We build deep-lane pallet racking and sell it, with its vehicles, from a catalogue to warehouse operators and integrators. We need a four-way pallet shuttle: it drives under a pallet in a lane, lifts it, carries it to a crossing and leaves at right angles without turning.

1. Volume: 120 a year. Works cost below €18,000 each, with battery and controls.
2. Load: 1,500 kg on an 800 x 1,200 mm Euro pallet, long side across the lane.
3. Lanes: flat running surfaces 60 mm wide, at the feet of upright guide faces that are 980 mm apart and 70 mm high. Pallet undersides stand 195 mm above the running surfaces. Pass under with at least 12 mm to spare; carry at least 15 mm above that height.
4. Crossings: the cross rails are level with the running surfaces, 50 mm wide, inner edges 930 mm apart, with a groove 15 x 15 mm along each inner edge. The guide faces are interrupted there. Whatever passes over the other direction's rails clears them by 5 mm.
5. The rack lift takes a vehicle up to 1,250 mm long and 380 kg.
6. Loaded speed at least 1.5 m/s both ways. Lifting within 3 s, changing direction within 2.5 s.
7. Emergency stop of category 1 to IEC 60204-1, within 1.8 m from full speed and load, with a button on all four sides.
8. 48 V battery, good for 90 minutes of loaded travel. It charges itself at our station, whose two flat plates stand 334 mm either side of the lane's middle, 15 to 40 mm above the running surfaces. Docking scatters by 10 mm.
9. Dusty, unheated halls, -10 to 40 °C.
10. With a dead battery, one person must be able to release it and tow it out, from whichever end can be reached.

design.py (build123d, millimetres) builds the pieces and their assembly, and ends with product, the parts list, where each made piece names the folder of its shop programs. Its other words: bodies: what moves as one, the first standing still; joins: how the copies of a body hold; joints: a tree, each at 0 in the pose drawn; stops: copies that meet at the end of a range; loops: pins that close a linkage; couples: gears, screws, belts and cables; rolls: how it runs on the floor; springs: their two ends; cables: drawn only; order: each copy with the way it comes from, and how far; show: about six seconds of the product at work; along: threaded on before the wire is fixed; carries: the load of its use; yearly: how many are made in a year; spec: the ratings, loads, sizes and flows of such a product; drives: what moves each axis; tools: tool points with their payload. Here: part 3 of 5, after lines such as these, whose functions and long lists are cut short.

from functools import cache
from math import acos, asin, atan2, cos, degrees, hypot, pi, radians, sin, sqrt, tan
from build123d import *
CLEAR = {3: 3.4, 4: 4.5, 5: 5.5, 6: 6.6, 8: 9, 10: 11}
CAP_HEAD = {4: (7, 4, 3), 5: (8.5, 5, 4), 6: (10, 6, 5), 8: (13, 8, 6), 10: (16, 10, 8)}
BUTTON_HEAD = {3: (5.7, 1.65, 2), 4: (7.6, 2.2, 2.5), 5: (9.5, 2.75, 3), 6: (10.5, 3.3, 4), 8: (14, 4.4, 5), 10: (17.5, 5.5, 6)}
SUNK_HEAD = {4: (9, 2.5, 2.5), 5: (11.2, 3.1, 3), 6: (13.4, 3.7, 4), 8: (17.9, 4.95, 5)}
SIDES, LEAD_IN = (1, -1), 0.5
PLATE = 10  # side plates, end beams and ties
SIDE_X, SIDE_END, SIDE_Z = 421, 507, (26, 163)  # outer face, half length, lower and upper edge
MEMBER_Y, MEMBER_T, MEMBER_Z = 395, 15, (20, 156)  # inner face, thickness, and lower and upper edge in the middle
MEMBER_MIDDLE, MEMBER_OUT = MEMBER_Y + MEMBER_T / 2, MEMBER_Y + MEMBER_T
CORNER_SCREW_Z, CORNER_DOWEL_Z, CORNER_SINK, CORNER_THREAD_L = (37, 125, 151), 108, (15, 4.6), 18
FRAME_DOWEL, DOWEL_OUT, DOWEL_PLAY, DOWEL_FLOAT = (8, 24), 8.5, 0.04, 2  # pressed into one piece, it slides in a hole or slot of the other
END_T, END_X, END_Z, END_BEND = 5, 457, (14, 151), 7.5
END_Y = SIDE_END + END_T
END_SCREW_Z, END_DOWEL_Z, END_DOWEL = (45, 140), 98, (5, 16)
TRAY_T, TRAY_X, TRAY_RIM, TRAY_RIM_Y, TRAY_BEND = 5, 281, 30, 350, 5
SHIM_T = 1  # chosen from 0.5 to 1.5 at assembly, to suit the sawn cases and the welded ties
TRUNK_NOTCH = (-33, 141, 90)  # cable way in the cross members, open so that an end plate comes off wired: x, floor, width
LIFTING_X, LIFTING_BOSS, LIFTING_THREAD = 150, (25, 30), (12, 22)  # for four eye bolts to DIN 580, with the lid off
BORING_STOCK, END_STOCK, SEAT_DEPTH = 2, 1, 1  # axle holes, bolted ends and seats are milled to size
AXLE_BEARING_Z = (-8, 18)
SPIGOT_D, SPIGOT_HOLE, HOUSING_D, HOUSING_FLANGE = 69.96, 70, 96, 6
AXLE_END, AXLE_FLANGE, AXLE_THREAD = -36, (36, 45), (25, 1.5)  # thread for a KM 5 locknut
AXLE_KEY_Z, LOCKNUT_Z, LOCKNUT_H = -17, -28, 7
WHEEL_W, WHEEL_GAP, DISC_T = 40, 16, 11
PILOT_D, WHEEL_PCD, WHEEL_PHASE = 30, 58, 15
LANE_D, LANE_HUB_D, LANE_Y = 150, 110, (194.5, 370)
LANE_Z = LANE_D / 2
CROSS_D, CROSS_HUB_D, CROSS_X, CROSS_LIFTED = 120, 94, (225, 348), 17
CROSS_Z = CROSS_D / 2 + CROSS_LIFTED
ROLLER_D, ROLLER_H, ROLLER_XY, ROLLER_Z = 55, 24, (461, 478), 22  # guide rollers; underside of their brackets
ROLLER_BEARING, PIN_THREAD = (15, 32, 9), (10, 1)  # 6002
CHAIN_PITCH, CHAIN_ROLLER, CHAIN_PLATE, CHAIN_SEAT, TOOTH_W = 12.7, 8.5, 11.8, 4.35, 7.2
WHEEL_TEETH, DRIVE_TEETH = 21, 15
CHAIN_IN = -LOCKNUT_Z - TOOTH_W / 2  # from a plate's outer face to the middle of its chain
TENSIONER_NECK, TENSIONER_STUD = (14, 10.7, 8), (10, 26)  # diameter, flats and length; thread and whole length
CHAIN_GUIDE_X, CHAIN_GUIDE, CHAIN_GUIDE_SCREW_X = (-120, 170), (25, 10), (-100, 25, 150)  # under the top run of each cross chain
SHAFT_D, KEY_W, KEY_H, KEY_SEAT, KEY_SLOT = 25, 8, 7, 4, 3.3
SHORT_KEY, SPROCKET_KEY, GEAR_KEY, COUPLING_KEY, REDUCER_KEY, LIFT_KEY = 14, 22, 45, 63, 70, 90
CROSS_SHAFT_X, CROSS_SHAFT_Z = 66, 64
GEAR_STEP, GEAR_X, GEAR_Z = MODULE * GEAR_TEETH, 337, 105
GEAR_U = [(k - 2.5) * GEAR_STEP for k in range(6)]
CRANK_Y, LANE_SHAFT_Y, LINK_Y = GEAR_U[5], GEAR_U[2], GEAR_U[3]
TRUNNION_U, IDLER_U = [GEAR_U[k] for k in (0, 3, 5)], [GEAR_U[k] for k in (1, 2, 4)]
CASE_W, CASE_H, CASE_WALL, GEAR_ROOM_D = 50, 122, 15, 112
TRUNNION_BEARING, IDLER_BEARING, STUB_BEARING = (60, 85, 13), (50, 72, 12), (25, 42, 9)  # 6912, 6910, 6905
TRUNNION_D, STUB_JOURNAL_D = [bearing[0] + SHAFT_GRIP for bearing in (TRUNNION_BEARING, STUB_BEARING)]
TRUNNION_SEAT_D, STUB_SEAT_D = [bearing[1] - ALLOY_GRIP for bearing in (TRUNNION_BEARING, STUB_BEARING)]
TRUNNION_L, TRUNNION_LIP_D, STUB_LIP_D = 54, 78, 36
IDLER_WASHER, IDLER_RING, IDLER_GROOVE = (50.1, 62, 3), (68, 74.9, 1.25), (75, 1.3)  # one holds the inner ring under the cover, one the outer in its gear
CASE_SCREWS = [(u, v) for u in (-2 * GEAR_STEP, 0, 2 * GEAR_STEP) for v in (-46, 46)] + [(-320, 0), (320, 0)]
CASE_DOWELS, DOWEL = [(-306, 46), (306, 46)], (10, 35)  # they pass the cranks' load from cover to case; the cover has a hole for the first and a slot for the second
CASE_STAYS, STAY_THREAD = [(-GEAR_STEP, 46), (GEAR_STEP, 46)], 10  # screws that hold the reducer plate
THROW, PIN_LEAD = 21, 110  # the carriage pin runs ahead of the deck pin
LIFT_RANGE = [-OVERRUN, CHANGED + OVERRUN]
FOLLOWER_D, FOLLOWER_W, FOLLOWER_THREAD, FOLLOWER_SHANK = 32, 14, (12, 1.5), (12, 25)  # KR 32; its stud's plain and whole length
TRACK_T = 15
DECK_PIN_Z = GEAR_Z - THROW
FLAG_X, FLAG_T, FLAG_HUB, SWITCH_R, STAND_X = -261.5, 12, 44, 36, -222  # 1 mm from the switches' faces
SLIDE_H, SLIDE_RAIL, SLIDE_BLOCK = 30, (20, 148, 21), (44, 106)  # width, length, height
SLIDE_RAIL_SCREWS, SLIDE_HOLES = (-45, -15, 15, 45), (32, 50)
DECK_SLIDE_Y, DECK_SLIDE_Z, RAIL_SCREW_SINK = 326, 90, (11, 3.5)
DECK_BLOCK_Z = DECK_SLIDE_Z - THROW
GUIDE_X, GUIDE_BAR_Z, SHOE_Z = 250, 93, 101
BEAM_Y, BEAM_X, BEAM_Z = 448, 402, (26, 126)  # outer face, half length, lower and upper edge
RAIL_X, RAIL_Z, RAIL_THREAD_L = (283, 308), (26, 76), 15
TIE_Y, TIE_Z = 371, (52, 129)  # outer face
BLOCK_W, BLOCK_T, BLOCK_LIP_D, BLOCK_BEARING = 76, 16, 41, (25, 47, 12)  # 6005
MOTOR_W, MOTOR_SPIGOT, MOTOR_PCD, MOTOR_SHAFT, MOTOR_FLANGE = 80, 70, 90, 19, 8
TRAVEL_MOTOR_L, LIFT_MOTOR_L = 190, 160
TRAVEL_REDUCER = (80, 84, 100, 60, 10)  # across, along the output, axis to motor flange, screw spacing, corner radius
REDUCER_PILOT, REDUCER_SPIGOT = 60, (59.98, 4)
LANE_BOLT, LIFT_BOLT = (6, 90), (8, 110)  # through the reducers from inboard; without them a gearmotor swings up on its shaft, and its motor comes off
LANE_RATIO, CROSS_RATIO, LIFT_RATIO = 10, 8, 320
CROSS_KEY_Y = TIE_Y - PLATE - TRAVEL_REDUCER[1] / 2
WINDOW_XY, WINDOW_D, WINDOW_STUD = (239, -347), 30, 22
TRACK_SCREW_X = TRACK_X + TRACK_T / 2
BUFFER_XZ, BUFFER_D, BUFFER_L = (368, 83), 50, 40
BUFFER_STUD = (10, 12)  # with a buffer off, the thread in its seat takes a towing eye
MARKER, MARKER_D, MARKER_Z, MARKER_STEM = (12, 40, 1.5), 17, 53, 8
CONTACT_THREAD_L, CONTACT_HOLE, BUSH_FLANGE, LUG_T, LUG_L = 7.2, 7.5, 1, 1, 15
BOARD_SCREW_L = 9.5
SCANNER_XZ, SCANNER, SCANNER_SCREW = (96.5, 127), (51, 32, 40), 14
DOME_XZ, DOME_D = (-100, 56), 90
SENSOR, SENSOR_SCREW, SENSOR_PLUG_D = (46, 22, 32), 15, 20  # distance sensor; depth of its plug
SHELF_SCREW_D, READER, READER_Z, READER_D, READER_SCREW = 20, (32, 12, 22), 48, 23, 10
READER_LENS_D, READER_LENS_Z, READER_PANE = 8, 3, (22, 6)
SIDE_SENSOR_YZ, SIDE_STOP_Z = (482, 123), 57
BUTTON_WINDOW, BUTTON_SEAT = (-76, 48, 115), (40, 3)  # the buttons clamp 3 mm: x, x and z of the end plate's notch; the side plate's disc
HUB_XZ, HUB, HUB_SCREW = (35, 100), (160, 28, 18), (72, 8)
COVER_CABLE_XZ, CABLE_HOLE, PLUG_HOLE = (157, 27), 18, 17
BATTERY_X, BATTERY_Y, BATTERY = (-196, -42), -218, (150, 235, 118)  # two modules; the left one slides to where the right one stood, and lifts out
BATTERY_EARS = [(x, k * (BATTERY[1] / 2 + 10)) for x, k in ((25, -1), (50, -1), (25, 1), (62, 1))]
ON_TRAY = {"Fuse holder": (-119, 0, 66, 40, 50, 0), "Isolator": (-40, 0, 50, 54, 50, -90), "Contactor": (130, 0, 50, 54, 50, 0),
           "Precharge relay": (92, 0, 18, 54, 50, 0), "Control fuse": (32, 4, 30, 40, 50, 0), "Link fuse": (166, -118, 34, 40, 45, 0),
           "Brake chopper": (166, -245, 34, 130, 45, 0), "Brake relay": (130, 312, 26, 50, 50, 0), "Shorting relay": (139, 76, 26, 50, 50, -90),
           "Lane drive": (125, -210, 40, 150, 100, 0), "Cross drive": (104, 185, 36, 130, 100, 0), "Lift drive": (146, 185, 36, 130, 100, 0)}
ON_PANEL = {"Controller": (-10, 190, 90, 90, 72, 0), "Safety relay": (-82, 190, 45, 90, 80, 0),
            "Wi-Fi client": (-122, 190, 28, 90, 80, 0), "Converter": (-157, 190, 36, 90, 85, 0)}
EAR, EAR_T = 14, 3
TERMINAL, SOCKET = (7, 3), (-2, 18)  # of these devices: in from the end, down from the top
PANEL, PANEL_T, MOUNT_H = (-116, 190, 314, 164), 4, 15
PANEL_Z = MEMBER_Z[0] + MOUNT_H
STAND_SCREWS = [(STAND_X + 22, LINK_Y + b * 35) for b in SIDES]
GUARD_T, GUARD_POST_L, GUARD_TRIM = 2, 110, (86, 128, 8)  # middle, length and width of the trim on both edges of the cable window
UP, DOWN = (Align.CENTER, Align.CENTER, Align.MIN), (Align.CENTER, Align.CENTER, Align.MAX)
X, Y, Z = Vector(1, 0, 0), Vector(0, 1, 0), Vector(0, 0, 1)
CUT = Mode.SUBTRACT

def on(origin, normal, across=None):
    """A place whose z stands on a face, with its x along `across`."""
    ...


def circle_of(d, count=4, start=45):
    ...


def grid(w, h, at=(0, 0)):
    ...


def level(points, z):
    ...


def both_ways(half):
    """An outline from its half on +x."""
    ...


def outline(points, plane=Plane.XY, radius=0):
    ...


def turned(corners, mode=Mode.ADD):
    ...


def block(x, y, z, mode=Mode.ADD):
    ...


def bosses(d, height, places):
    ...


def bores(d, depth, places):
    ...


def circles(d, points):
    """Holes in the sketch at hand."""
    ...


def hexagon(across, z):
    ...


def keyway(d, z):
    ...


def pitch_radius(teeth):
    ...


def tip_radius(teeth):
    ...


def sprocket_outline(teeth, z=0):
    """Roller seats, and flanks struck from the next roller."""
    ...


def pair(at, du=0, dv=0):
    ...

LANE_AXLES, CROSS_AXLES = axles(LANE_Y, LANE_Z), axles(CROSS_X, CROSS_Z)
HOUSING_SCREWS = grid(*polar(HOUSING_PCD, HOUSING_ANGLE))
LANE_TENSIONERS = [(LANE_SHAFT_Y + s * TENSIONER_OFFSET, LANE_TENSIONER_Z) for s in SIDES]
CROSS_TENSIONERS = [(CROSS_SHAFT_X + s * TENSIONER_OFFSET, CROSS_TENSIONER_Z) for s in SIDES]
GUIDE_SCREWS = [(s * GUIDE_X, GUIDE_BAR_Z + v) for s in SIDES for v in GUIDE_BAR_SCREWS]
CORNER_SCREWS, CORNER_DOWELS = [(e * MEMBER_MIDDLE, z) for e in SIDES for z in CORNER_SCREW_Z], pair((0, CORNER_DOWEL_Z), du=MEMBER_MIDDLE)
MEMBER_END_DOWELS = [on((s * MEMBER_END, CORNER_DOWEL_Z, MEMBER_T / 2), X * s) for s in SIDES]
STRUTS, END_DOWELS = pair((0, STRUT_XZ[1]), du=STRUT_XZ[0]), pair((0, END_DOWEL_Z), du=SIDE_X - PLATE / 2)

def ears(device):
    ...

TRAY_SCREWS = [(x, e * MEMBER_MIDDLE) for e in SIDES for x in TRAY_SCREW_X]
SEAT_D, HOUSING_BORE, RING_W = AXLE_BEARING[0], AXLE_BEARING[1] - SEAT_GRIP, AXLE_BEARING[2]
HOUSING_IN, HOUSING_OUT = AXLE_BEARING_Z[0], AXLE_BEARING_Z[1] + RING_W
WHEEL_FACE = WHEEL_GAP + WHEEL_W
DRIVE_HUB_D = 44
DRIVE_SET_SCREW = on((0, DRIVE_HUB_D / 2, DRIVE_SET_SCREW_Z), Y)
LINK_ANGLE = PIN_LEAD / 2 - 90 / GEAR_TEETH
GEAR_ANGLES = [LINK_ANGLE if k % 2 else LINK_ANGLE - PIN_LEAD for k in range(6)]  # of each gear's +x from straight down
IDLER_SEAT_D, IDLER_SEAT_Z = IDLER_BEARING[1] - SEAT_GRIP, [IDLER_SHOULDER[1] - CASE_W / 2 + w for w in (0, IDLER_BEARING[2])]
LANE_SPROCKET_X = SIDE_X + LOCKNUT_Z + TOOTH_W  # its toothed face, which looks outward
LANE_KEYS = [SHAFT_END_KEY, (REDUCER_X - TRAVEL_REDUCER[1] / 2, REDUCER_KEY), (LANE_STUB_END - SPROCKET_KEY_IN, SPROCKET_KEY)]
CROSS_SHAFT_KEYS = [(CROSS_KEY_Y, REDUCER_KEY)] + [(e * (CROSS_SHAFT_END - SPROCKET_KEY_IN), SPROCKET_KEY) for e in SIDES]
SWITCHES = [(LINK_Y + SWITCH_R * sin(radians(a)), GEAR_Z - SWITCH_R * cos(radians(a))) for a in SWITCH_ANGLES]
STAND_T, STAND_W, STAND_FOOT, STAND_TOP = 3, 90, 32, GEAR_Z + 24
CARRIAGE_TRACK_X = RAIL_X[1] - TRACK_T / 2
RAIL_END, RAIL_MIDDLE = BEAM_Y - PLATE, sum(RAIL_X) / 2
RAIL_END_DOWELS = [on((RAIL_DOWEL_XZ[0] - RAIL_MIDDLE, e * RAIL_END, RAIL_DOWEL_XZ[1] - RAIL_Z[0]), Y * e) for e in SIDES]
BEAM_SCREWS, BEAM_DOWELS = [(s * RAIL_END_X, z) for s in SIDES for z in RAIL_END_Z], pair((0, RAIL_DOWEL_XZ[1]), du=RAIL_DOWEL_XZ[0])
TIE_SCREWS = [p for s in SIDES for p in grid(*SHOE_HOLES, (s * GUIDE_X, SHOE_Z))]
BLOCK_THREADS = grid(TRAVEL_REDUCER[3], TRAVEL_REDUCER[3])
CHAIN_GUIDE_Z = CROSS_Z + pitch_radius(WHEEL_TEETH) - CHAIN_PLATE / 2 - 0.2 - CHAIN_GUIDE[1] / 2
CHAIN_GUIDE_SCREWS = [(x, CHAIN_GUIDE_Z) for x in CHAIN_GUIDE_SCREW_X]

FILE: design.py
# ---------------------------------------------------------------- standard parts and bought units

@cache
def make_screw(standard, size, length):
    shank = [(0, -length), (size, -length, min(0.6, 0.12 * size))]
    with BuildPart() as part:
        if standard == "ISO4762":
            d, top, key = CAP_HEAD[size]
            turned(shank + [(size, 0), (d, 0), (d, top, size / 10), (0, top)])
        elif standard == "ISO7380":
            d, top, key = BUTTON_HEAD[size]
            turned(shank + [(size, 0), (d, 0), (d, 0.15 * top), (0.88 * d, 0.45 * top), (0.52 * d, top), (0, top)])
        elif standard == "ISO10642":
            (d, height, key), top = SUNK_HEAD[size], 0
            turned(shank + [(size, -height), (d, 0), (0, 0)])
        else:
            top, key = 0, size / 2
            turned(shank + [(size, 0), (0, 0)])
        extrude(hexagon(key, top), -0.42 * size, mode=CUT)
    return part.part


@cache
def make_nut(size, across, height, collar=0):
    with BuildPart() as part:
        extrude(hexagon(across, 0), height)
        if collar:
            bosses(across - 1, height + collar, [(0, 0, 0)])
        Hole(size / 2)
    return part.part


@cache
def make_round(bore, d, length):
    """Discs, washers, dowels, studs and standoffs."""
    with BuildPart() as part:
        Cylinder(d / 2, length, align=UP)
        if bore:
            Hole(bore / 2)
    return part.part


@cache
def make_tapping_screw():
    with BuildPart() as part:
        turned([(0, -BOARD_SCREW_L), (0.6, -BOARD_SCREW_L), (2.9, 2.3 - BOARD_SCREW_L), (2.9, 0), (5.5, 0), (5.5, 2.4, 1), (0, 2.4)])
        block((-1.4, 1.4), (-0.3, 0.3), (1, 2.4), CUT)
        block((-0.3, 0.3), (-1.4, 1.4), (1, 2.4), CUT)
    return part.part


@cache
def make_inner_ring(bearing):
    bore, d, width = bearing
    return make_round(bore, round(bore + 0.32 * (d - bore), 1), width)


@cache
def make_outer_ring(bearing):
    """With its balls and both seals."""
    bore, d, width = bearing
    inner, rim = round(bore + 0.32 * (d - bore), 1) + 0.1, round(bore + 0.72 * (d - bore), 1)
    with BuildPart() as part:
        turned([(inner, 0.3), (rim, 0.3), (rim, 0), (d, 0, 0.3), (d, width, 0.3), (rim, width), (rim, width - 0.3), (inner, width - 0.3)])
    return part.part


@cache
def make_key(length):
    with BuildPart() as part:
        with BuildSketch(Plane((0, 0, 0), x_dir=Z, z_dir=X)):
            SlotOverall(length, KEY_W)
        extrude(amount=KEY_H)
    return part.part


@cache
def make_locknut():
    with BuildPart() as part:
        turned([(AXLE_THREAD[0], 0), (38, 0, 1), (38, LOCKNUT_H, 1), (AXLE_THREAD[0], LOCKNUT_H)])
        with PolarLocations(19, 4):
            Box(4, 5, 2 * LOCKNUT_H, mode=CUT)
    return part.part


@cache
def make_follower_stud():
    d, length, top = FOLLOWER_THREAD[0], FOLLOWER_SHANK[1], FOLLOWER_W + 1
    with BuildPart() as part:
        turned([(0, -length), (d, -length, 1), (d, 0), (25, 0), (25, 0.6), (18, 0.6), (18, top - 0.4), (25, top - 0.4), (25, top), (0, top)])
        extrude(hexagon(6, top), -6, mode=CUT)
    return part.part


@cache
def make_follower_roller():
    with BuildPart() as part:
        turned([(18.06, 0.65), (FOLLOWER_D, 0.65, 0.6), (FOLLOWER_D, FOLLOWER_W + 0.55, 0.6), (18.06, FOLLOWER_W + 0.55)])
    return part.part


TENSIONER_L = 21


@cache
def make_tensioner_hub():
    """The flats of its stud sit in the slot, so that one spanner sets it from outside."""
    (neck, flats, neck_l), (d, length) = TENSIONER_NECK, TENSIONER_STUD
    with BuildPart() as part:
        turned([(0, -length), (d, -length, 1), (d, -neck_l), (neck, -neck_l), (neck, 0), (24, 0), (24, 12), (28, 12), (28, 17), (24, 17), (24, TENSIONER_L), (0, TENSIONER_L)])
        for s in SIDES:
            block((s * flats / 2, s * neck), (-neck, neck), (-neck_l, 0), CUT)
    return part.part


@cache
def make_tensioner_wheel():
    middle = CHAIN_IN - PLATE
    with BuildPart() as part:
        extrude(sprocket_outline(DRIVE_TEETH, middle - TOOTH_W / 2), TOOTH_W)
        bosses(42, 11, [(0, 0, middle - 5.5)])
        turned([(0, 0), (24.1, 0), (24.1, 11.95), (28.1, 11.95), (28.1, 17.05), (24.1, 17.05), (24.1, TENSIONER_L), (0, TENSIONER_L)], CUT)
    return part.part


LANE_CHAIN = ((-LANE_Y[0], LANE_Z, WHEEL_TEETH, 1), (LANE_Y[0], LANE_Z, WHEEL_TEETH, 1), (*LANE_TENSIONERS[0], DRIVE_TEETH, -1),
              (LANE_SHAFT_Y, GEAR_Z, DRIVE_TEETH, 1), (*LANE_TENSIONERS[1], DRIVE_TEETH, -1))
CROSS_CHAIN = ((CROSS_X[0], CROSS_Z, WHEEL_TEETH, 1), (-CROSS_X[0], CROSS_Z, WHEEL_TEETH, 1), (*CROSS_TENSIONERS[1], DRIVE_TEETH, -1),
               (CROSS_SHAFT_X, CROSS_SHAFT_Z, DRIVE_TEETH, 1), (*CROSS_TENSIONERS[0], DRIVE_TEETH, -1))


def chain_line(wheels, out):
    """The closed line `out` outside the pitch line, round wheels (u, v, teeth, 1 inside the loop or -1 outside)."""
    rounds = [(Vector(u, v), side * pitch_radius(teeth) + out) for u, v, teeth, side in wheels]
    runs = []
    for (a, ra), (b, rb) in zip(rounds, rounds[1:] + rounds[:1]):
        way = (b - a).normalized()
        lean = (ra - rb) / (b - a).length
        normal = way * lean + way.cross(Z) * sqrt(1 - lean ** 2)
        runs.append((a + normal * ra, b + normal * rb))
    with BuildLine() as line:
        for (start, end), (after, _) in zip(runs, runs[1:] + runs[:1]):
            Line(start, end)
            TangentArc(end, after, tangent=end - start)
    return line.wire()


@cache
def make_chain(wheels):
    """Link plates on both sides of the teeth, and the rollers of the free runs."""
    pitch_line = chain_line(wheels, 0)
    links = 2 * round(pitch_line.length / CHAIN_PITCH / 2)
    pins = [pitch_line @ (k / links) for k in range(links)]
    free = [p for p in pins if all((p - Vector(u, v)).length > tip_radius(teeth) + CHAIN_ROLLER / 2 + 0.2 for u, v, teeth, _ in wheels)]
    with BuildSketch() as plates:
        add(Face(chain_line(wheels, 4.2), [chain_line(wheels, -4.2)]))
        with Locations(*pins):
            Circle(CHAIN_PLATE / 2)
    with BuildPart() as part:
        for side in SIDES:
            extrude(Pos(Z=side * 3.85) * plates.sketch, 3.8, dir=Z * side)
        bosses(CHAIN_ROLLER, 7.7, [p - Z * 3.85 for p in free])
    return part.part


def slide_section(play):
    half, top = SLIDE_RAIL[0] / 2 + play, SLIDE_RAIL[2] + play
    return outline(both_ways([(half, 0), (half, 8 + play), (half - 2, 10 + play), (half - 2, 12 - play), (half, 14 - play), (half, top)]), Plane.XZ)


SLIDE_RAIL_THREADS, SLIDE_BLOCK_THREADS = [on((0, v, 0), -Z) for v in SLIDE_RAIL_SCREWS], [Pos(x, y, SLIDE_H) for x, y in grid(*SLIDE_HOLES)]


@cache
def make_deck_rail():
    with BuildPart() as part:
        extrude(slide_section(0), SLIDE_RAIL[1] / 2, both=True)
        bores(6, 10, SLIDE_RAIL_THREADS)
    return part.part


@cache
def make_deck_block():
    (w, length), cap = SLIDE_BLOCK, 13.75
    with BuildPart() as part:
        block((-w / 2, w / 2), (cap - length / 2, length / 2 - cap), (4.6, SLIDE_H))
        block((1 - w / 2, w / 2 - 1), (-length / 2, length / 2), (4.6, SLIDE_H - 1))
        extrude(slide_section(0.03), length, both=True, mode=CUT)
        bores(5, 8, SLIDE_BLOCK_THREADS)
    return part.part


def motor_plugs(length):
    """The mouths of the angled plug for power and brake, and of the encoder's."""
    side = 1 if length == TRAVEL_MOTOR_L else -1
    return on((MOTOR_W / 2 + 11, 16 * side, 62 - length), Y * side), on((MOTOR_W / 2 + 12, 0, 22 - length), X)


@cache
def make_motor(length):
    """z = 0 is the flange; stator, brake and encoder follow behind it."""
    with BuildPart() as part:
        with BuildSketch():
            RectangleRounded(MOTOR_W, MOTOR_W, 5)
        extrude(amount=-length)
        bores(26, length, level(circle_of(MOTOR_PCD + 12), -MOTOR_FLANGE))
        for z in (40 - length, 80 - length):
            turned([(76, z), (120, z), (120, z + 1.5), (76, z + 1.5)], CUT)
        bosses(MOTOR_SPIGOT - 0.04, 3, [(0, 0, 0)])
        bores(CLEAR[6], MOTOR_FLANGE, level(circle_of(MOTOR_PCD), 0))
        bosses(18, 21, [on((MOTOR_W / 2, 0, 62 - length), X)])
        bosses(15, 16, [plug * Pos(Z=-16) for plug in motor_plugs(length)])
        turned([(0, 20 - length), (MOTOR_SHAFT + 0.06, 20 - length), (MOTOR_SHAFT + 0.06, 84.95 - length), (41, 84.95 - length), (41, -19.95),
                (MOTOR_SHAFT + 0.06, -19.95), (MOTOR_SHAFT + 0.06, 3), (0, 3)], CUT)
    return part.part


@cache
def make_rotor(length):
    with BuildPart() as part:
        turned([(0, 21 - length), (MOTOR_SHAFT, 21 - length), (MOTOR_SHAFT, 85 - length), (40, 85 - length), (40, -20), (MOTOR_SHAFT, -20), (MOTOR_SHAFT, 35, 1), (0, 35)])
        block((0, 12), (-3, 3), (8, 33))
    return part.part


def motor_face(reducer):
    return on((reducer[2], 0, -reducer[1] / 2), X, Z)


def reducer_holes(reducer):
    return grid(reducer[3], TRAVEL_REDUCER[3])


def motor_threads(reducer):
    return [motor_face(reducer) * Pos(*p) for p in circle_of(MOTOR_PCD)]


@cache
def make_reducer(reducer, bolt=None):
    """z = 0 is the output face; the motor stands on +x. It has a spigot and holes for through bolts, or else threads."""
    (w, length, reach, _, corner), face = reducer, motor_face(reducer)
    with BuildPart() as part:
        with BuildSketch():
            RectangleRounded(w, w, corner)
        extrude(amount=-length)
        if bolt:
            turned([(40.06, 0), (REDUCER_SPIGOT[0], 0), (*REDUCER_SPIGOT, LEAD_IN), (40.06, REDUCER_SPIGOT[1])])
        bosses(MOTOR_W - 2 if reducer == TRAVEL_REDUCER else 96, reach - 5, [face * Pos(Z=-reach)])
        with BuildSketch(Plane(face)):
            RectangleRounded(MOTOR_W, MOTOR_W, 5)
        extrude(amount=-18)
        turned([(0, 0), (40.06, 0), (40.06, 19.95 - length / 2), (61, 19.95 - length / 2), (61, -19.95 - length / 2), (40.06, -19.95 - length / 2), (40.06, -length), (0, -length)], CUT)
        bores(36.06, reach, [face])
        bores(MOTOR_SPIGOT, 4, [face])
        if bolt:
            bores(CLEAR[bolt[0]], length, level(reducer_holes(reducer), 0))
            bores(CAP_HEAD[bolt[0]][0] + 1, length, level(reducer_holes(reducer), PLATE - bolt[1]))
        else:
            bores(6, 17, level(reducer_holes(reducer), 0))
        bores(6, 14, motor_threads(reducer))
    return part.part


@cache
def make_reducer_output(reducer):
    length = reducer[1]
    with BuildPart() as part:
        turned([(SHAFT_D, -0.5), (40, -0.5), (40, 19.9 - length / 2), (60, 19.9 - length / 2), (60, -19.9 - length / 2), (40, -19.9 - length / 2), (40, 0.5 - length), (SHAFT_D, 0.5 - length)])
        keyway(SHAFT_D, (0, -length))
    return part.part


@cache
def make_reducer_input(reducer):
    """z = 0 is the motor's flange."""
    end = reducer[2] - 30.2
    with BuildPart() as part:
        turned([(MOTOR_SHAFT, 5), (36, 5), (36, end, 3), (0, end), (0, 35), (MOTOR_SHAFT, 35)])
        block((0, 12.3), (-3, 3), (5, 35), CUT)
    return part.part


SENSOR_BACK_THREADS = [on((k * SENSOR_SCREW, 0, 0), -Z) for k in SIDES]
SENSOR_FOOT_THREADS = [on((k * SENSOR_SCREW, -SENSOR[1] / 2, SHELF_SCREW_D), -Y) for k in SIDES]
SENSOR_PANES = [(-8, 21), (10.5, 11)]  # middle and width
SENSOR_PLUG = on((-SENSOR[0] / 2 - 11, 0, SENSOR_PLUG_D), -X)

@cache
def make_distance_sensor():
    """z = 0 is its back; the plug points to -x."""
    w, h, depth = SENSOR
    with BuildPart() as part:
        with BuildSketch():
            RectangleRounded(w, h, 3.5)
        extrude(amount=depth)
        chamfer(part.edges().group_by(Axis.Z)[-1], 1.2)
        for x, width in SENSOR_PANES:
            block((x - width / 2, x + width / 2), (-8, 8), (depth - 1, depth), CUT)
        block((-18, 16), (-8, 8), (depth - 2, depth - 1), CUT)
        bores(4, 8, SENSOR_BACK_THREADS + SENSOR_FOOT_THREADS)
        bosses(12, 11, [SENSOR_PLUG * Pos(Z=-11)])
    return part.part


@cache
def make_sensor_window():
    depth = SENSOR[2]
    with BuildPart() as part:
        block((-18, 16), (-8, 8), (depth - 2, depth - 1))
        for x, width in SENSOR_PANES:
            block((x - width / 2, x + width / 2), (-8, 8), (depth - 1, depth))
    return part.part


@cache
def make_turned_unit(section):
    with BuildPart() as part:
        turned(section)
    return part.part


# Panel devices stand on z = 0 and reach back through the panel
STOP_BODY = ((0, -34), (19, -34), (19, -22), (22, -22), (22, 0), (29, 0), (29, 11, 2), (16, 11), (16, 18), (0, 18))
STOP_HEAD = ((0, 18), (24, 18), (29, 21), (29, 27), (24, 29.5), (0, 30.5))
RESET_BODY = ((0, -30), (19, -30), (19, -18), (22, -18), (22, 0), (26, 0), (26, 5, 1), (21, 5), (21, 3), (0, 3))
RESET_CAP = ((0, 3), (21, 3), (21, 6.5, 0.8), (0, 6.5))
LAMP_BODY = ((0, -26), (13, -26), (13, -17), (16, -17), (16, 0), (19, 0), (19, 3), (16, 4), (15, 15, 1), (0, 15))
LAMP_LENS = ((0, 15), (10, 15), (10, 17), (6, 19), (0, 19.5))
KEY_SWITCH = ((0, -30), (19, -30), (19, -18), (22, -18), (22, 0), (28, 0), (28, 5, 1), (20, 5), (20, 12, 1), (0, 12))
RESCUE_SOCKET = ((0, -26), (19, -26), (19, -18), (22, -18), (22, 0), (28, 0), (28, 3), (24, 3), (24, 16, 1.5), (0, 16))  # with its cap on
M12_PLUG = ((12, -7), (14.5, -7, 0.5), (14.5, 4, 0.5), (11, 4), (11, 7), (13, 8), (12, 20), (7, 30), (0, 30), (0, 0), (12, 0))
PLUG_RING, PLUG_BODY = M12_PLUG[:3] + ((0, 4),) + M12_PLUG[-2:], ((0, 4),) + M12_PLUG[3:-2]
BUFFER = ((0, -BUFFER_STUD[1]), (BUFFER_STUD[0], -BUFFER_STUD[1], 1), (BUFFER_STUD[0], 0), (BUFFER_D, 0), (BUFFER_D, BUFFER_L, 1.5), (0, BUFFER_L))
RUBBER_MOUNT = ((0, -5), (5, -5), (5, 0), (20, 0), (20, MOUNT_H), (5, MOUNT_H), (5, MOUNT_H - 8), (0, MOUNT_H - 8))
SWITCH = ((0, -26.5), (8, -26.5), (8, 12), (6, 12), (6, 20), (0, 20))


ANGLED_PLUG_END = on((26, 0, 13), X)
GUARD_POST_THREADS = [on((0, 0, 0), -Z), Pos(Z=GUARD_POST_L)]


@cache
def make_angled_plug():
    with BuildPart() as part:
        turned(M12_PLUG[:5] + ((13, 7), (13, 19, 2), (0, 19)) + M12_PLUG[-2:])
        with Locations(ANGLED_PLUG_END):
            Cone(5.5, 3.5, ANGLED_PLUG_END.position.X, align=DOWN)
    return part.part


@cache
def make_lug():
    """z = 0 lies on the bush; the barrel points to +x."""
    with BuildPart() as part:
        with BuildSketch():
            with Locations((2.5, 0)):
                SlotOverall(14.5, 9.5)
            circles(4.3, [(0, 0)])
        extrude(amount=LUG_T)
        bosses(6, LUG_L - 6, [on((6, 0, 3.2), X)])
    return part.part


@cache
def make_guard_post():
    with BuildPart() as part:
        extrude(hexagon(8, 0), GUARD_POST_L)
        bores(5, 14, GUARD_POST_THREADS)
    return part.part


@cache
def make_key_switch():
    with BuildPart() as part:
        turned(KEY_SWITCH)
        block((-1, 1), (-4.5, 4.5), (2, KEY_SWITCH[-1][1]), CUT)
    return part.part


@cache
def make_grommet():
    """Lines a hole from behind, 0.3 tight in it; z = 0 is under its collar."""
    bore, d = CABLE_HOLE - 3, CABLE_HOLE + 0.3
    with BuildPart() as part:
        turned([(bore, -END_T), (d, -END_T), (d, 0), (CABLE_HOLE + 2, 0), (CABLE_HOLE + 2, 1.5), (bore, 1.5)])
    return part.part


@cache
def make_trunk_grommet():
    """Lines the notch in a cross member; y = 0 is the member's top, z = 0 is under its collar."""
    _, floor, width = TRUNK_NOTCH
    with BuildPart() as part:
        for more, depth, mode in ((2, 1.5, Mode.ADD), (0, -MEMBER_T, Mode.ADD), (-1.5, 1.5, CUT), (-1.5, -MEMBER_T, CUT)):
            with BuildSketch() as ring:
                RectangleRounded(width + 2 * more, 2 * (MEMBER_Z[1] - floor + more), 5 + more)
            extrude(ring.sketch, depth, mode=mode)
        split(bisect_by=Plane.XZ)
    return part.part


@cache
def make_edge_trim():
    """Grips a sheet that lies from y = 0 toward +y, about z = 0."""
    _, length, width = GUARD_TRIM
    with BuildPart() as part:
        block((-length / 2, length / 2), (-1.5, width - 1.5), (-GUARD_T / 2 - 1.2, GUARD_T / 2 + 1.2))
        fillet(part.edges().filter_by(Axis.X).group_by(Axis.Y)[0], 1.5)
        block((-length / 2, length / 2), (0, width), (0.1 - GUARD_T / 2, GUARD_T / 2 - 0.1), CUT)
    return part.part


@cache
def make_antenna():
    with BuildPart() as part:
        with BuildSketch(Plane.XZ):
            with BuildLine():
                Polyline((0, 45), (0, -18), (8, -18), (8, 0), (DOME_D / 2, 0), (DOME_D / 2, 6), (DOME_D / 2 - 2, 8), (32, 15), (29, 16))
                RadiusArc((29, 16), (0, 45), -29)
            make_face()
        revolve(axis=Axis.Z)
    return part.part


SCANNER_THREADS = [on((k * SCANNER_SCREW, 0, 0), -Z) for k in SIDES]


@cache
def make_scanner():
    with BuildPart() as part:
        Box(*SCANNER, align=UP)
        fillet([e for e in part.edges() if e.center().Z > 1 and e.center().X > 1 - SCANNER[0] / 2], 3)
        bores(4, 8, SCANNER_THREADS)
    return part.part


@cache
def make_scanner_window():
    """A dark end cap that runs on under the reader's front edge: there it looks down at the codes on the rack."""
    w, h, depth = SCANNER
    with BuildPart() as part:
        with BuildSketch(Plane((-w / 2, 0, depth / 2), x_dir=Y, z_dir=-X)):
            RectangleRounded(h - 1, depth - 1, 3)
        extrude(amount=6)
        block((-w / 2 - 4, w / 2 - 6), (-h / 2 - 1, -h / 2), (depth - 16, depth - 4))
        block((-w / 2 - 4, -w / 2), (-h / 2, 1 - h / 2), (depth - 16, depth - 4))
    return part.part


READER_THREADS = [on((k * READER_SCREW, 0, 0), -Y) for k in SIDES]
READER_COLLAR = (9, 9)
READER_PLUG = on((READER[0] / 2 + READER_COLLAR[1], 5, -READER[2] / 2), X)


@cache
def make_position_sensor_window():
    """Wraps from the sensor's front round to its underside."""
    (w, h), front = READER_PANE, READER[2] / 2
    with BuildPart() as part:
        block((-w / 2, w / 2), (0, h), (front - 1, front))
        block((-READER_LENS_D / 2, READER_LENS_D / 2), (0, 1), (READER_LENS_Z - READER_LENS_D / 2, front))
    return part.part


@cache
def make_position_sensor():
    """y = 0 is its underside, z = 0 its middle."""
    w, h, depth = READER
    with BuildPart() as part:
        block((-w / 2, w / 2), (0, h), (-depth / 2 + 4, depth / 2))
        chamfer(part.edges().group_by(Axis.Z)[-1].group_by(Axis.Y)[-1], 4)
        bores(3, 6, READER_THREADS)
        add(make_position_sensor_window(), mode=CUT)
    return part.part


@cache
def make_position_sensor_cap():
    w, h, depth = READER
    with BuildPart() as part:
        block((-w / 2, w / 2), (0, h + 1.5), (-depth / 2 - 4, -depth / 2 + 4))
    return part.part


@cache
def make_position_sensor_plug():
    with BuildPart() as part:
        bosses(*READER_COLLAR, [READER_PLUG * Pos(Z=-READER_COLLAR[1])])
        chamfer(part.edges().group_by(Axis.X)[-1], 1)
    return part.part


@cache
def make_marker():
    with BuildPart() as part:
        with BuildSketch():
            RectangleRounded(*MARKER[:2], 4)
        extrude(amount=MARKER[2])
        Cylinder(MARKER_STEM / 2, 6, align=DOWN)
    return part.part


PALLET_SENSOR_H = 12
PALLET_SENSOR_PLUG = on((0, 35, -PALLET_SENSOR_H / 2), Y)


@cache
def make_pallet_sensor():
    with BuildPart() as part:
        with BuildSketch():
            RectangleRounded(36, 54, 4)
            circles(CLEAR[3], pair((0, 0), dv=WINDOW_STUD))
        extrude(amount=-PALLET_SENSOR_H)
        bores(12, 0.5, [(0, 0, 0)])
        bosses(8, 8, [PALLET_SENSOR_PLUG * Pos(Z=-8)])
    return part.part


HUB_SOCKETS = [(-56 + 16 * k, v) for k in range(8) for v in (-7, 7)]


@cache
def make_sensor_hub():
    w, h, depth = HUB
    with BuildPart() as part:
        block((-w / 2, w / 2), (-h / 2, h / 2), (0, EAR_T + 1))
        block((EAR - w / 2, w / 2 - EAR), (-h / 2, h / 2), (0, depth - 6))
        bosses(10, depth, level(HUB_SOCKETS, 0))
        bores(CLEAR[4], EAR_T + 1, [(k * HUB_SCREW[0], HUB_SCREW[1], EAR_T + 1) for k in SIDES])
    return part.part


@cache
def make_device(w, length, h):
    """Switchgear or a drive on two ears, with a row of plug-in terminals on each end and a row of sockets below it."""
    with BuildPart() as part:
        block((-w / 2, w / 2), (-length / 2, length / 2), (0, h - 10))
        block((-w / 2, w / 2), (14 - length / 2, length / 2 - 14), (0, h))
        block((-min(w, 30) / 2, min(w, 30) / 2), (-length / 2 - EAR, length / 2 + EAR), (0, EAR_T))
        for k in SIDES:
            block((2 - w / 2, w / 2 - 2), [k * (length / 2 - TERMINAL[0] + a * 5) for a in SIDES], (0, h - TERMINAL[1]))
            block((4 - w / 2, w / 2 - 4), (0, k * (length / 2 - SOCKET[0])), [h - SOCKET[1] + a * 5 for a in SIDES])
        bores(CLEAR[4], EAR_T, level(ears((0, 0, w, length, h, 0)), EAR_T))
    return part.part


BATTERY_SOCKETS = {"plus": (-45, 32), "minus": (45, 32), "bus in": (-45, 58), "bus out": (45, 58)}  # x, z on its rear face
CHARGE_POLES, CHARGE_Z = {"plus": 38, "minus": 48}, 108  # left and right on both faces, all in parallel ahead of the module's charge switch


@cache
def make_battery():
    w, length, h = BATTERY
    with BuildPart() as part:
        with BuildSketch():
            RectangleRounded(w, length, 8)
        extrude(amount=h)
        chamfer(part.edges().group_by(Axis.Z)[-1], 3)
        block((15, w / 2 - 8), (-length / 2 - 16, length / 2 + 16), (0, EAR_T))
        bores(CLEAR[5], EAR_T, level(BATTERY_EARS, EAR_T))
        bosses(18, 10, [on((a, length / 2, z), Y) for a, z in BATTERY_SOCKETS.values()])
        with Locations(*[(k * sum(CHARGE_POLES.values()) / 2, 0, CHARGE_Z) for k in SIDES]):
            Box(22, length + 8, 12)
        for k in SIDES:
            block((k * 35, k * 62), (-50, 50), (h - 14, h), CUT)  # grips
    return part.part


# ---------------------------------------------------------------- where the pieces go, and in which order

PLACES, BODIES, JOINS, JOINTS, COUPLES, LOOPS, STOPS, SPRINGS, ORDER = {}, {"frame": []}, [], [], [], [], [], [], []
SCREWS = {  # standard, size, length; all, and the followers and roller pins too, go in with thread locker
    "Housing screw": ("ISO7380", 6, 16), "Motor screw": ("ISO4762", 6, 16), "Wheel screw": ("ISO4762", 6, 12), "Rail screw": ("ISO7380", 6, 16),
    "Deck rail screw": ("ISO7380", 6, 12), "Block screw": ("ISO4762", 5, 16), "Deck block screw": ("ISO7380", 5, 20), "Case screw": ("ISO4762", 6, 20),
    "Corner screw": ("ISO7380", 8, 20), "Carriage screw": ("ISO7380", 10, 30), "Bar screw": ("ISO7380", 6, 25), "Shoe screw": ("ISO4762", 5, 25),
    "Gearbox screw": ("ISO4762", 8, 25), "Stay screw": ("ISO4762", STAY_THREAD, 80), "Reducer screw": ("ISO4762", *LANE_BOLT), "Lift reducer screw": ("ISO4762", *LIFT_BOLT),
    "Track screw": ("ISO4762", 8, 30), "Beam screw": ("ISO10642", 8, 60), "Strip screw": ("ISO10642", 5, 16), "Guide screw": ("ISO7380", 4, 25),
    "Cover screw": ("ISO4762", 4, 35), "Sensor screw": ("ISO7380", 4, 16), "Eye screw": ("ISO10642", 4, 10),
    "Screw M5x10": ("ISO7380", 5, 10), "Screw M5x8": ("ISO7380", 5, 8), "Screw M4x12": ("ISO7380", 4, 12), "Screw M4x10": ("ISO7380", 4, 10),
    "Screw M4x8": ("ISO7380", 4, 8), "Screw M3x6": ("ISO7380", 3, 6), "Set screw M5": ("ISO4026", 5, 10), "Set screw M6": ("ISO4026", 6, 8)}


def put(piece, place, body="frame"):
    PLACES.setdefault(piece, []).append(place)
    name = f"{piece}-{len(PLACES[piece])}"
    BODIES.setdefault(body, []).append(name)
    return name


def listed(vector):
    return [round(v, 4) + 0 for v in vector]


def out_of(place):
    return place.z_axis.direction


def step(names, way=None, travel=40, **more):
    return {"put": [names] if isinstance(names, str) else list(names), **({"from": listed(way), "travel": travel} if way is not None else {}), **more}


def group(steps, name, way, travel):
    """Built on the bench, then put in as one."""
    return [{"group": name, "steps": steps}, step("@" + name, way, travel)]


def screws(piece, face, points, z=0, body="frame"):
    return step([put(piece, face * Pos(*p, z), body) for p in points], out_of(face), SCREWS[piece][2] + 2)


def set_screw(piece, mouth, wall, body):
    """Its tip bears on the shaft."""
    return step(put(piece, mouth * Pos(Z=SCREWS[piece][2] - wall), body), out_of(mouth), 14)


def hinge(body, parent, place, axis=None, **more):
    JOINTS.append({"name": body, "type": "hinge", "on": parent, "moves": body, "at": listed(place.position), "axis": listed(axis or out_of(place)), **more})


def bearing(size, place, housing, housing_body, shaft, shaft_body):
    """shaft: None where the inner ring slides on."""
    rings = put(f"Outer ring {size}", place, housing_body), put(f"Inner ring {size}", place, shaft_body)
    JOINS.extend([ring, seat, "press"] for ring, seat in zip(rings, (housing, shaft)) if seat)
    return rings


def welded(piece, place, base, way, travel=40, body="frame"):
    name = put(piece, place, body)
    JOINS.append([name, base, "weld"])
    return step(name, way, travel)


def pressed(piece, places, base, way, travel, body="frame"):
    names = [put(piece, place, body) for place in places]
    JOINS.extend([name, base, "press"] for name in names)  # end and frame dowels are m6 in reamed H7 holes, both drawn at one size
    return step(names, way, travel)


def frame_dowels(place, mouths, base, body="frame"):
    """One step for each dowel in the ends of a member or rail."""
    return [pressed("Frame dowel", [place * mouth * Pos(Z=DOWEL_OUT - FRAME_DOWEL[1])], base, out_of(place * mouth), FRAME_DOWEL[1], body) for mouth in mouths]


def key(length, shaft, z, body, d=SHAFT_D):
    return step(put(f"Key 8x7x{length}", shaft * Pos(d / 2 - KEY_SEAT, 0, z), body), shaft.x_axis.direction, 10)


def along_y(x):
    """For a plate that stands along the lane, from x toward +x."""
    return on((x, 0, 0), X, Y)


def along_x(y):
    """For a plate that stands across the lane, from y toward -y."""
    return on((0, y, 0), -Y, X)


TURN_OVER = Rot(X=180)
ENDS = (("front", -1), ("rear", 1))
HANDS = (("right", 1), ("left", -1))


def axle_unit(wheel, face, axis, parent, kind, driven):
    """Steps for the housing with its axle, steps for the wheel, and the names of tyre and sprocket."""
    out, turn = out_of(face), face * Rot(Z=WHEEL_PHASE)
    housing, axle = put("Axle housing", face, parent), put("Axle", turn, wheel)
    inner, outer = (bearing(6206, face * Pos(Z=z), housing, parent, axle, wheel) for z in AXLE_BEARING_Z)
    collar = put("Wheel sprocket" if driven else "Axle sleeve", turn * Pos(Z=LOCKNUT_Z), wheel)
    closing = [step(collar, -out, 29), step(put("Locknut", turn * Pos(Z=LOCKNUT_Z - LOCKNUT_H), wheel), -out, 10)]
    bench = [step(housing), step(outer, out, 20), step(axle, out, 75), step(put("Bearing spacer", face * Pos(Z=HOUSING_IN + RING_W), wheel), -out, 60), step(inner, -out, 50)]
    bench += [key(SHORT_KEY, turn, AXLE_KEY_Z, wheel, SEAT_D)] if driven else closing
    unit = group(bench, wheel + " axle", out, 50) + [screws("Housing screw", face, HOUSING_SCREWS, HOUSING_FLANGE, parent)] + (closing if driven else [])
    hub, tyre = (put(f"{'Flanged' if driven and kind == 'Cross' else kind} {part}", turn * Pos(Z=WHEEL_GAP), wheel) for part in ("hub", "tyre"))
    JOINS.append([tyre, hub, "overmould"])
    rim = group([step(hub), step(tyre, out, 50)], wheel + " rim", out, 50)  # the tread is cast round its hub
    rim.append(screws("Wheel screw", turn, circle_of(WHEEL_PCD, start=0), WHEEL_FACE - CAP_HEAD[6][1], wheel))
    hinge(wheel, parent, face, axis)
    return {"name": wheel, "unit": unit, "rim": rim, "tyre": tyre, "sprocket": collar, "driven": driven}


def tensioner(name, face, axis, parent):
    """face: the plate's inner face."""
    wheel, out = put("Tensioner wheel", face, name), out_of(face)
    hinge(name, parent, face, axis)
    return wheel, [step([put("Tensioner hub", face, parent), wheel], out, TENSIONER_STUD[1] + 2),
                   step(put("Tensioner washer", face * TURN_OVER * Pos(Z=PLATE), parent), -out, 18),
                   step(put("Tensioner nut", face * TURN_OVER * Pos(Z=PLATE + 2), parent), -out, 16)]


def drive_sprocket(shaft, face_z, inward, key_z, body):
    """On the +z end of a shaft, its toothed face at face_z."""
    place = shaft * Pos(Z=face_z) * (TURN_OVER if inward else Location())
    name = put("Drive sprocket", place, body)
    return name, [key(SPROCKET_KEY, shaft, key_z, body), step(name, out_of(shaft), 25), set_screw("Set screw M5", place * DRIVE_SET_SCREW, (DRIVE_HUB_D - SHAFT_D) / 2, body)]


def gearmotor(label, reducer, motor, ratio, face, turn, plug_side, parent, body):
    """Steps that join a reducer and its motor; `turn` is the output's angle in the case."""
    flange, rotor_body = face * on((reducer[2], 0, -reducer[1] / 2), -X, plug_side), body + " rotor"
    parts = put(f"{label} reducer", face, parent), put(f"{label} reducer output", face * Rot(Z=turn), body), put(f"{label} reducer input", flange, rotor_body)
    stator, rotor = put(f"{motor} motor", flange, parent), put(f"{motor} rotor", flange, rotor_body)
    hinge(rotor_body, parent, flange)
    COUPLES.append({"follows": rotor_body, "drive": body, "ratio": ratio, "between": [parts[2], parts[1]], "unit": True})
    FLANGES[label] = flange
    return [step(parts), step([stator, rotor], -out_of(flange), 40), screws("Motor screw", flange * TURN_OVER, circle_of(MOTOR_PCD), MOTOR_FLANGE, parent)]


def deck_slide(face, body):
    """face: the middle of the rail's foot, y up."""
    return put("Deck rail", face), put("Deck block", face * Pos(Y=DECK_BLOCK_Z - DECK_SLIDE_Z), body)


def shaft_along_x(y, angle):
    """Its +x points `angle` from straight down."""
    return on((0, y, GEAR_Z), X, -Z) * Rot(Z=angle)


FLANGES, WHEELS = {}, {}
LINK_SHAFT, LANE_SHAFT = shaft_along_x(LINK_Y, LINK_ANGLE), shaft_along_x(LANE_SHAFT_Y, 180)


def lay_chassis():
    """Only small fittings are welded, each to its own loose plate; the four plates are then machined and bolted together."""
    plates, faces = [put("Side plate", along_y(SIDE_X - PLATE)), put("Left side plate", along_y(-SIDE_X))], [along_x(-MEMBER_Y), along_x(MEMBER_OUT)]
    members = [put(f"{end.title()} member", face) for (end, _), face in zip(ENDS, faces)]
    corners = [(hand, s, end, e, on((s * ROLLER_XY[0], e * ROLLER_XY[1], ROLLER_Z), Z, X * s)) for hand, s in HANDS for end, e in ENDS]
    sides = []
    for plate, (hand, s) in zip(plates, HANDS):
        bench = [step(plate), *[welded("Roller bracket", place, plate, X * s) for _, side, _, _, place in corners if side == s]]  # MAG fillets
        sides.append(group(bench + [welded("Button seat", on((s * SIDE_X, 0, SIDE_STOP_Z), -X * s), plate, X * s, 10)], f"{hand} side", X * s, 40))
    ORDER.extend(sides[0])
    for member, face, (end, e) in zip(members, faces, ENDS):
        bench = [step(member), *[welded("Lifting boss", Pos(s * LIFTING_X, e * (MEMBER_Y - LIFTING_BOSS[0] / 2), MEMBER_Z[1]), member, -Y * e) for s in SIDES]]
        bench += [welded("Strut", on((x, e * MEMBER_OUT, z), Y * e), member, Y * e) for x, z in STRUTS] + frame_dowels(face, MEMBER_END_DOWELS, member)
        bench += [step([put("Guide bar", on((s * GUIDE_X, e * (MEMBER_Y + SEAT_DEPTH), GUIDE_BAR_Z), -Y * e, X)) for s in SIDES], -Y * e),
                  screws("Bar screw", on((0, e * MEMBER_OUT, 0), Y * e, -X * e), GUIDE_SCREWS)]
        ORDER.extend(group(bench, f"{end} member", -X, 40))
    ORDER.extend(sides[1] + [screws("Corner screw", deck_place(s) * along_y(SIDE_X), CORNER_SCREWS, -CORNER_SINK[1]) for s in SIDES])
    for member, (_, e) in zip(members, ENDS):
        grommet = put("Trunk grommet", on((TRUNK_NOTCH[0], e * MEMBER_Y, MEMBER_Z[1]), -Y * e, X * e))
        JOINS.append([grommet, member, "glue"])
        ORDER.append(step(grommet, Z, 20))
        ORDER.extend(pressed("End dowel", [on((s * (SIDE_X - PLATE / 2), e * (END_Y - 0.5), END_DOWEL_Z), -Y * e)], plate, Y * e, 15) for plate, s in zip(plates, SIDES))
    for hand, s, end, e, place in corners:
        body, seat = f"{end} {hand} guide roller", place * Pos(Z=PLATE)
        pin, roller = put("Roller pin", seat), put("Guide roller", seat * Pos(Z=1), body)
        lower, upper = (bearing(6002, seat * Pos(Z=2 + k * ROLLER_BEARING[2]), roller, body, pin, "frame") for k in (0, 1))
        ORDER.extend(group([step(roller), step(upper, -Z, 25), step(lower, -Z, 15), step(pin, Z, 40), step(put("Roller shim", seat), -Z, 15)], body, Z, 20))
        hinge(body, "frame", seat)
        face = on((s * SIDE_X, e * SIDE_SENSOR_YZ[0], SIDE_SENSOR_YZ[1]), X * s, -Y * e)
        ORDER.extend([step([put("Distance sensor", face), put("Sensor window", face)], X * s), screws("Sensor screw", face * TURN_OVER, pair((0, 0), du=SENSOR_SCREW), PLATE)])
    for hand, s in HANDS:
        ORDER.extend(panel_device("Stop button", "Stop head", "Button nut", on((s * SIDE_X, 0, SIDE_STOP_Z), X * s, Y), BUTTON_SEAT[1]))
        WHEELS[hand] = [axle_unit(f"{hand} lane wheel {k + 1}", on((s * SIDE_X, y, z), X * s, Y), X, "frame", "Lane", abs(y) == LANE_Y[0])
                        for k, (y, z) in enumerate(sorted(LANE_AXLES))]
        ORDER.extend(move for wheel in WHEELS[hand] if wheel["driven"] for move in wheel["unit"])
        idlers = {}
        for k, (y, z) in enumerate(LANE_TENSIONERS):
            name = f"{hand} tensioner {k + 1}"
            idlers[name], steps = tensioner(name, on((s * (SIDE_X - PLATE), y, z), -X * s, Y), X, "frame")
            ORDER.extend(steps)
        WHEELS[hand + " idlers"] = idlers


def panel_device(body, head, nut, face, wall):
    return [step([put(piece, face) for piece in (body, head) if piece], out_of(face), 40), step(put(nut, face * TURN_OVER * Pos(Z=wall)), -out_of(face), 45)]


def chain(piece, place, parent, drive, sprocket, name):
    belt = put(piece, place, parent)
    COUPLES.extend({"follows": w["name"], "drive": drive, "between": [w["sprocket"], sprocket], "belt": belt} for w in WHEELS[name] if w["driven"])
    COUPLES.extend({"follows": body, "drive": drive, "between": [wheel, sprocket], "belt": belt, "crossed": True} for body, wheel in WHEELS[name + " idlers"].items())
    return step(belt, in_place="threaded")  # and closed by its connecting link; drawn as one loop


def lay_carriage():
    body = "carriage"
    places = [on((s * RAIL_MIDDLE, 0, RAIL_Z[0]), Z, X * s) for s in SIDES]
    rails, ties = [put("Carriage rail", place, body) for place in places], [put("Tie", along_x(y), body) for y in (PLATE - TIE_Y, TIE_Y)]
    JOINS.extend([rail, tie, "weld"] for rail in rails for tie in ties)  # MAG fillets, in a jig that holds the rails by their milled ends
    steps = [step(ties[0]), step(rails, -Z), step(ties[1], Z, 60)]
    steps += [move for rail, place in zip(rails, places) for move in frame_dowels(place, RAIL_END_DOWELS, rail, body)]
    for y, (_, e) in zip((PLATE - BEAM_Y, BEAM_Y), ENDS):
        steps += [step(put("End beam", along_x(y), body), Y * e), screws("Carriage screw", on((0, e * BEAM_Y, 0), Y * e, -X * e), BEAM_SCREWS, 0, body)]
    for end, e in ENDS:
        WHEELS[end] = [axle_unit(f"{end} cross wheel {k + 1}", on((x, e * BEAM_Y, z), Y * e, X), Y, body, "Cross", abs(x) == CROSS_X[0])
                       for k, (x, z) in enumerate(sorted(CROSS_AXLES))]
        steps += [move for wheel in WHEELS[end] if wheel["driven"] for move in wheel["unit"]]
        idlers = WHEELS[end + " idlers"] = {}
        for k, (x, z) in enumerate(CROSS_TENSIONERS):
            name = f"{end} tensioner {k + 1}"
            idlers[name], moves = tensioner(name, on((x, e * (BEAM_Y - PLATE), z), -Y * e, X), Y, body)
            steps += moves
        steps += [step(put("Chain guide", on((0, e * (BEAM_Y - PLATE - CHAIN_GUIDE[0] / 2), CHAIN_GUIDE_Z), -Y, X), body), -Y * e, 15),
                  step([put("Guide screw", on((x, e * BEAM_Y, z), Y * e), body) for x, z in CHAIN_GUIDE_SCREWS], Y * e, 27)]

    shaft, tie_face = on((CROSS_SHAFT_X, 0, CROSS_SHAFT_Z), Y, -X), TIE_Y - PLATE
    name, seat = put("Cross shaft", shaft, "cross"), shaft * TURN_OVER * Pos(Z=tie_face)
    housing = put("Bearing block", seat, body)
    rings = bearing(6005, seat * Pos(Z=-BLOCK_BEARING[2]), housing, body, name, "cross")
    drive = [step(name), key(REDUCER_KEY, shaft, CROSS_KEY_Y, "cross")]
    drive += group(gearmotor("Cross", TRAVEL_REDUCER, "Travel", CROSS_RATIO, shaft * Pos(Z=tie_face), 0, Y, body, "cross"), "cross gearmotor", Y, 170)
    drive += group([step(housing), step(rings, -Y, 20)], "cross bearing", -Y, 100)
    sprockets = {}
    for end, e in ENDS:
        sprockets[end], moves = drive_sprocket(shaft if e > 0 else shaft * TURN_OVER, BEAM_Y + LOCKNUT_Z, False, CROSS_SHAFT_KEYS[1][0], "cross")
        drive += moves
    steps += group(drive, "cross drive", -Z, 100)
    hinge("cross", body, shaft)
    for end, e in ENDS:
        steps.append(screws("Case screw", on((CROSS_SHAFT_X, e * TIE_Y, CROSS_SHAFT_Z), Y * e, X), BLOCK_THREADS, 0, body))
        steps.append(chain("Cross chain", along_x(e * (BEAM_Y - CHAIN_IN)), body, "cross", sprockets[end], end))
    ORDER.extend(group(steps, "carriage", -Z, 160))
    for _, e in ENDS:
        backs = [on((s * GUIDE_X, e * TIE_Y, SHOE_Z), Y * e, X) for s in SIDES]
        ORDER.extend([step([put("Guide shoe", back * Pos(Z=SHIM_T), body) for back in backs], Z, 90), step([put("Slide shim", back, body) for back in backs], Z, 70),
                      screws("Shoe screw", on((0, e * tie_face, 0), -Y * e, X * e), TIE_SCREWS, 0, body)])
    travel = [THROW * (-1 + cos(radians(PIN_LEAD))), THROW * (1 + cos(radians(PIN_LEAD)))]
    JOINTS.append({"name": "wheel change", "type": "slide", "on": "frame", "moves": body, "at": [0, 0, CROSS_Z], "axis": [0, 0, 1], "range": listed(travel)})


def device_place(name):
    x, y, *_, turn = (ON_TRAY | ON_PANEL)[name]
    return Pos(x, y, MEMBER_Z[0] if name in ON_TRAY else PANEL_Z + PANEL_T) * Rot(Z=turn)


def lay_tray():
    floor = Pos(Z=MEMBER_Z[0])
    ORDER.extend([step(put("Floor tray", floor), -Z), screws("Strip screw", floor * TURN_OVER, TRAY_SCREWS, TRAY_T)])
    stand = Pos(STAND_X, LINK_Y, MEMBER_Z[0])
    ORDER.extend([step(put("Switch stand", stand), Z, 160), screws("Screw M5x8", floor, STAND_SCREWS, STAND_T)])
    for y, z in SWITCHES:
        face = on((STAND_X, y, z), X, Y)
        ORDER.extend([step(put("Lift switch", face), X, 35), step(put("Switch nut", face * Pos(Z=STAND_T)), X, 25)])
    for name, device in ON_TRAY.items():
        ORDER.extend([step(put(name, device_place(name)), Z, 160), screws("Screw M4x8", floor, ears(device), EAR_T)])

def gearbox(hand, s):
    """Steps that build one gearbox with its shafts, followers and tracks; its case; its sprocket."""
    middle, deck = on((s * GEAR_X, 0, GEAR_Z), X, Y), f"{hand} deck"
    base, top = middle * Pos(Z=-CASE_W / 2), middle * Pos(Z=CASE_W / 2)
    outward, kind, far = (Location(), "shaft", 490) if s > 0 else (TURN_OVER, "stub", 250)
    case, cover = put("Gear case", base), put("Gear cover", top)
    bodies = [f"{hand} {part}" for part in ("front crank", "idler 1", "idler 2", "", "idler 3", "rear crank")]
    bodies[3] = "lift"
    places = [shaft_along_x(u, angle) * Pos(Z=s * GEAR_X) for u, angle in zip(GEAR_U, GEAR_ANGLES)]
    gears = [put("Idler gear" if u in IDLER_U else "Link gear" if u == LINK_Y else "Crank gear", place, body) for u, place, body in zip(GEAR_U, places, bodies)]
    for k, before in ((4, 3), (5, 4), (2, 3), (1, 2), (0, 1)):
        hinge(bodies[k], "frame", places[k])
        COUPLES.append({"follows": bodies[k], "drive": bodies[before], "ratio": -1, "between": [gears[k], gears[before]]})
    STOPS.extend({"joint": "lift", "at": at, "between": [gears[4], cover]} for at in LIFT_RANGE)
    link, lane = put(f"Link {kind}", LINK_SHAFT * outward, "lift"), put(f"Lane {kind}", LANE_SHAFT * outward, "lane")
    JOINS.append([link, gears[3], "press"])
    inside = CASE_W / 2 - CASE_WALL
    seats = [(6912, TRUNNION_BEARING, u, gears[k], bodies[k]) for k, u in enumerate(GEAR_U) if u in TRUNNION_U] + [(6905, STUB_BEARING, LANE_SHAFT_Y, lane, "lane")]
    steps = [step(case)] + [step(bearing(size, middle * Pos(u, 0, -inside - ring[2]), case, "frame", shaft, body), X, 40) for size, ring, u, shaft, body in seats]
    steps.append(step([gears[0], gears[5]], X, 45))
    steps += group([step(link), key(GEAR_KEY, LINK_SHAFT * outward, GEAR_X, "lift"), step(gears[3], X * s, 60)], f"{hand} link gear", X, far)
    for k in (1, 2, 4):
        rings = bearing(6910, places[k] * Pos(Z=IDLER_SEAT_Z[0]), gears[k], bodies[k], None, "frame")
        clip = put("Idler ring", places[k] * Pos(Z=IDLER_SEAT_Z[0] - IDLER_RING[2]), bodies[k])
        steps += group([step(gears[k]), step(rings, -X, 20), step(clip, in_place="wound")], bodies[k], X, 30)
        steps.append(step(put("Idler washer", places[k] * Pos(Z=IDLER_SEAT_Z[1])), X, 10))
    steps += [step(lane, X, far), pressed("Dowel", [base * Pos(*p, CASE_W - DOWEL[1]) for p in CASE_DOWELS], case, X, DOWEL[1])]
    lid = [step(cover)] + [step(bearing(size, middle * Pos(u, 0, inside), cover, "frame", shaft, body), -X, 20) for size, _, u, shaft, body in seats]
    steps += group(lid, f"{hand} gear cover", X, 250) + [screws("Case screw", top, CASE_SCREWS, -6.5)]
    sprocket, moves = drive_sprocket(LANE_SHAFT * outward, LANE_SPROCKET_X, True, LANE_KEYS[-1][0], "lane")
    steps += moves
    for (end, e), k in zip(ENDS, (0, 5)):
        for way, lead, body, job in ((s, 0, deck, "deck"), (-s, PIN_LEAD, "carriage", "carriage")):
            face = on((s * GEAR_X + way * TRUNNION_L / 2, e * (CRANK_Y + THROW * sin(radians(lead))), GEAR_Z - THROW * cos(radians(lead))), X * way, Y)
            roller = f"{end} {hand} {job} roller"
            steps.append(step([put("Follower stud", face, bodies[k]), put("Follower roller", face, roller)], X * way, 30))
            hinge(roller, bodies[k], face, X)
            LOOPS.append({"between": [body, roller], "type": "slot", "at": listed(face.position + X * (8 * way)), "axis": [1, 0, 0], "along": [0, 1, 0]})
        steps.append(step(put("Carriage track", along_y(s * CARRIAGE_TRACK_X - TRACK_T / 2) * Pos(e * CRANK_Y, RAIL_Z[1]), "carriage"), -X * s, 20))
        steps.append(step(put("Deck track", on((s * TRACK_SCREW_X - e * TRACK_T / 2, e * CRANK_Y, DECK_PIN_Z), X * e, Y * e), deck), X * s, 20))
    JOINTS.append({"name": deck, "type": "slide", "on": "frame", "moves": deck, "at": [s * TRACK_SCREW_X, 0, DECK_PIN_Z], "axis": [0, 0, 1], "range": [0, 2 * THROW]})
    return steps, case, sprocket


def deck_place(s):
    return Rot(Z=0 if s > 0 else 180)
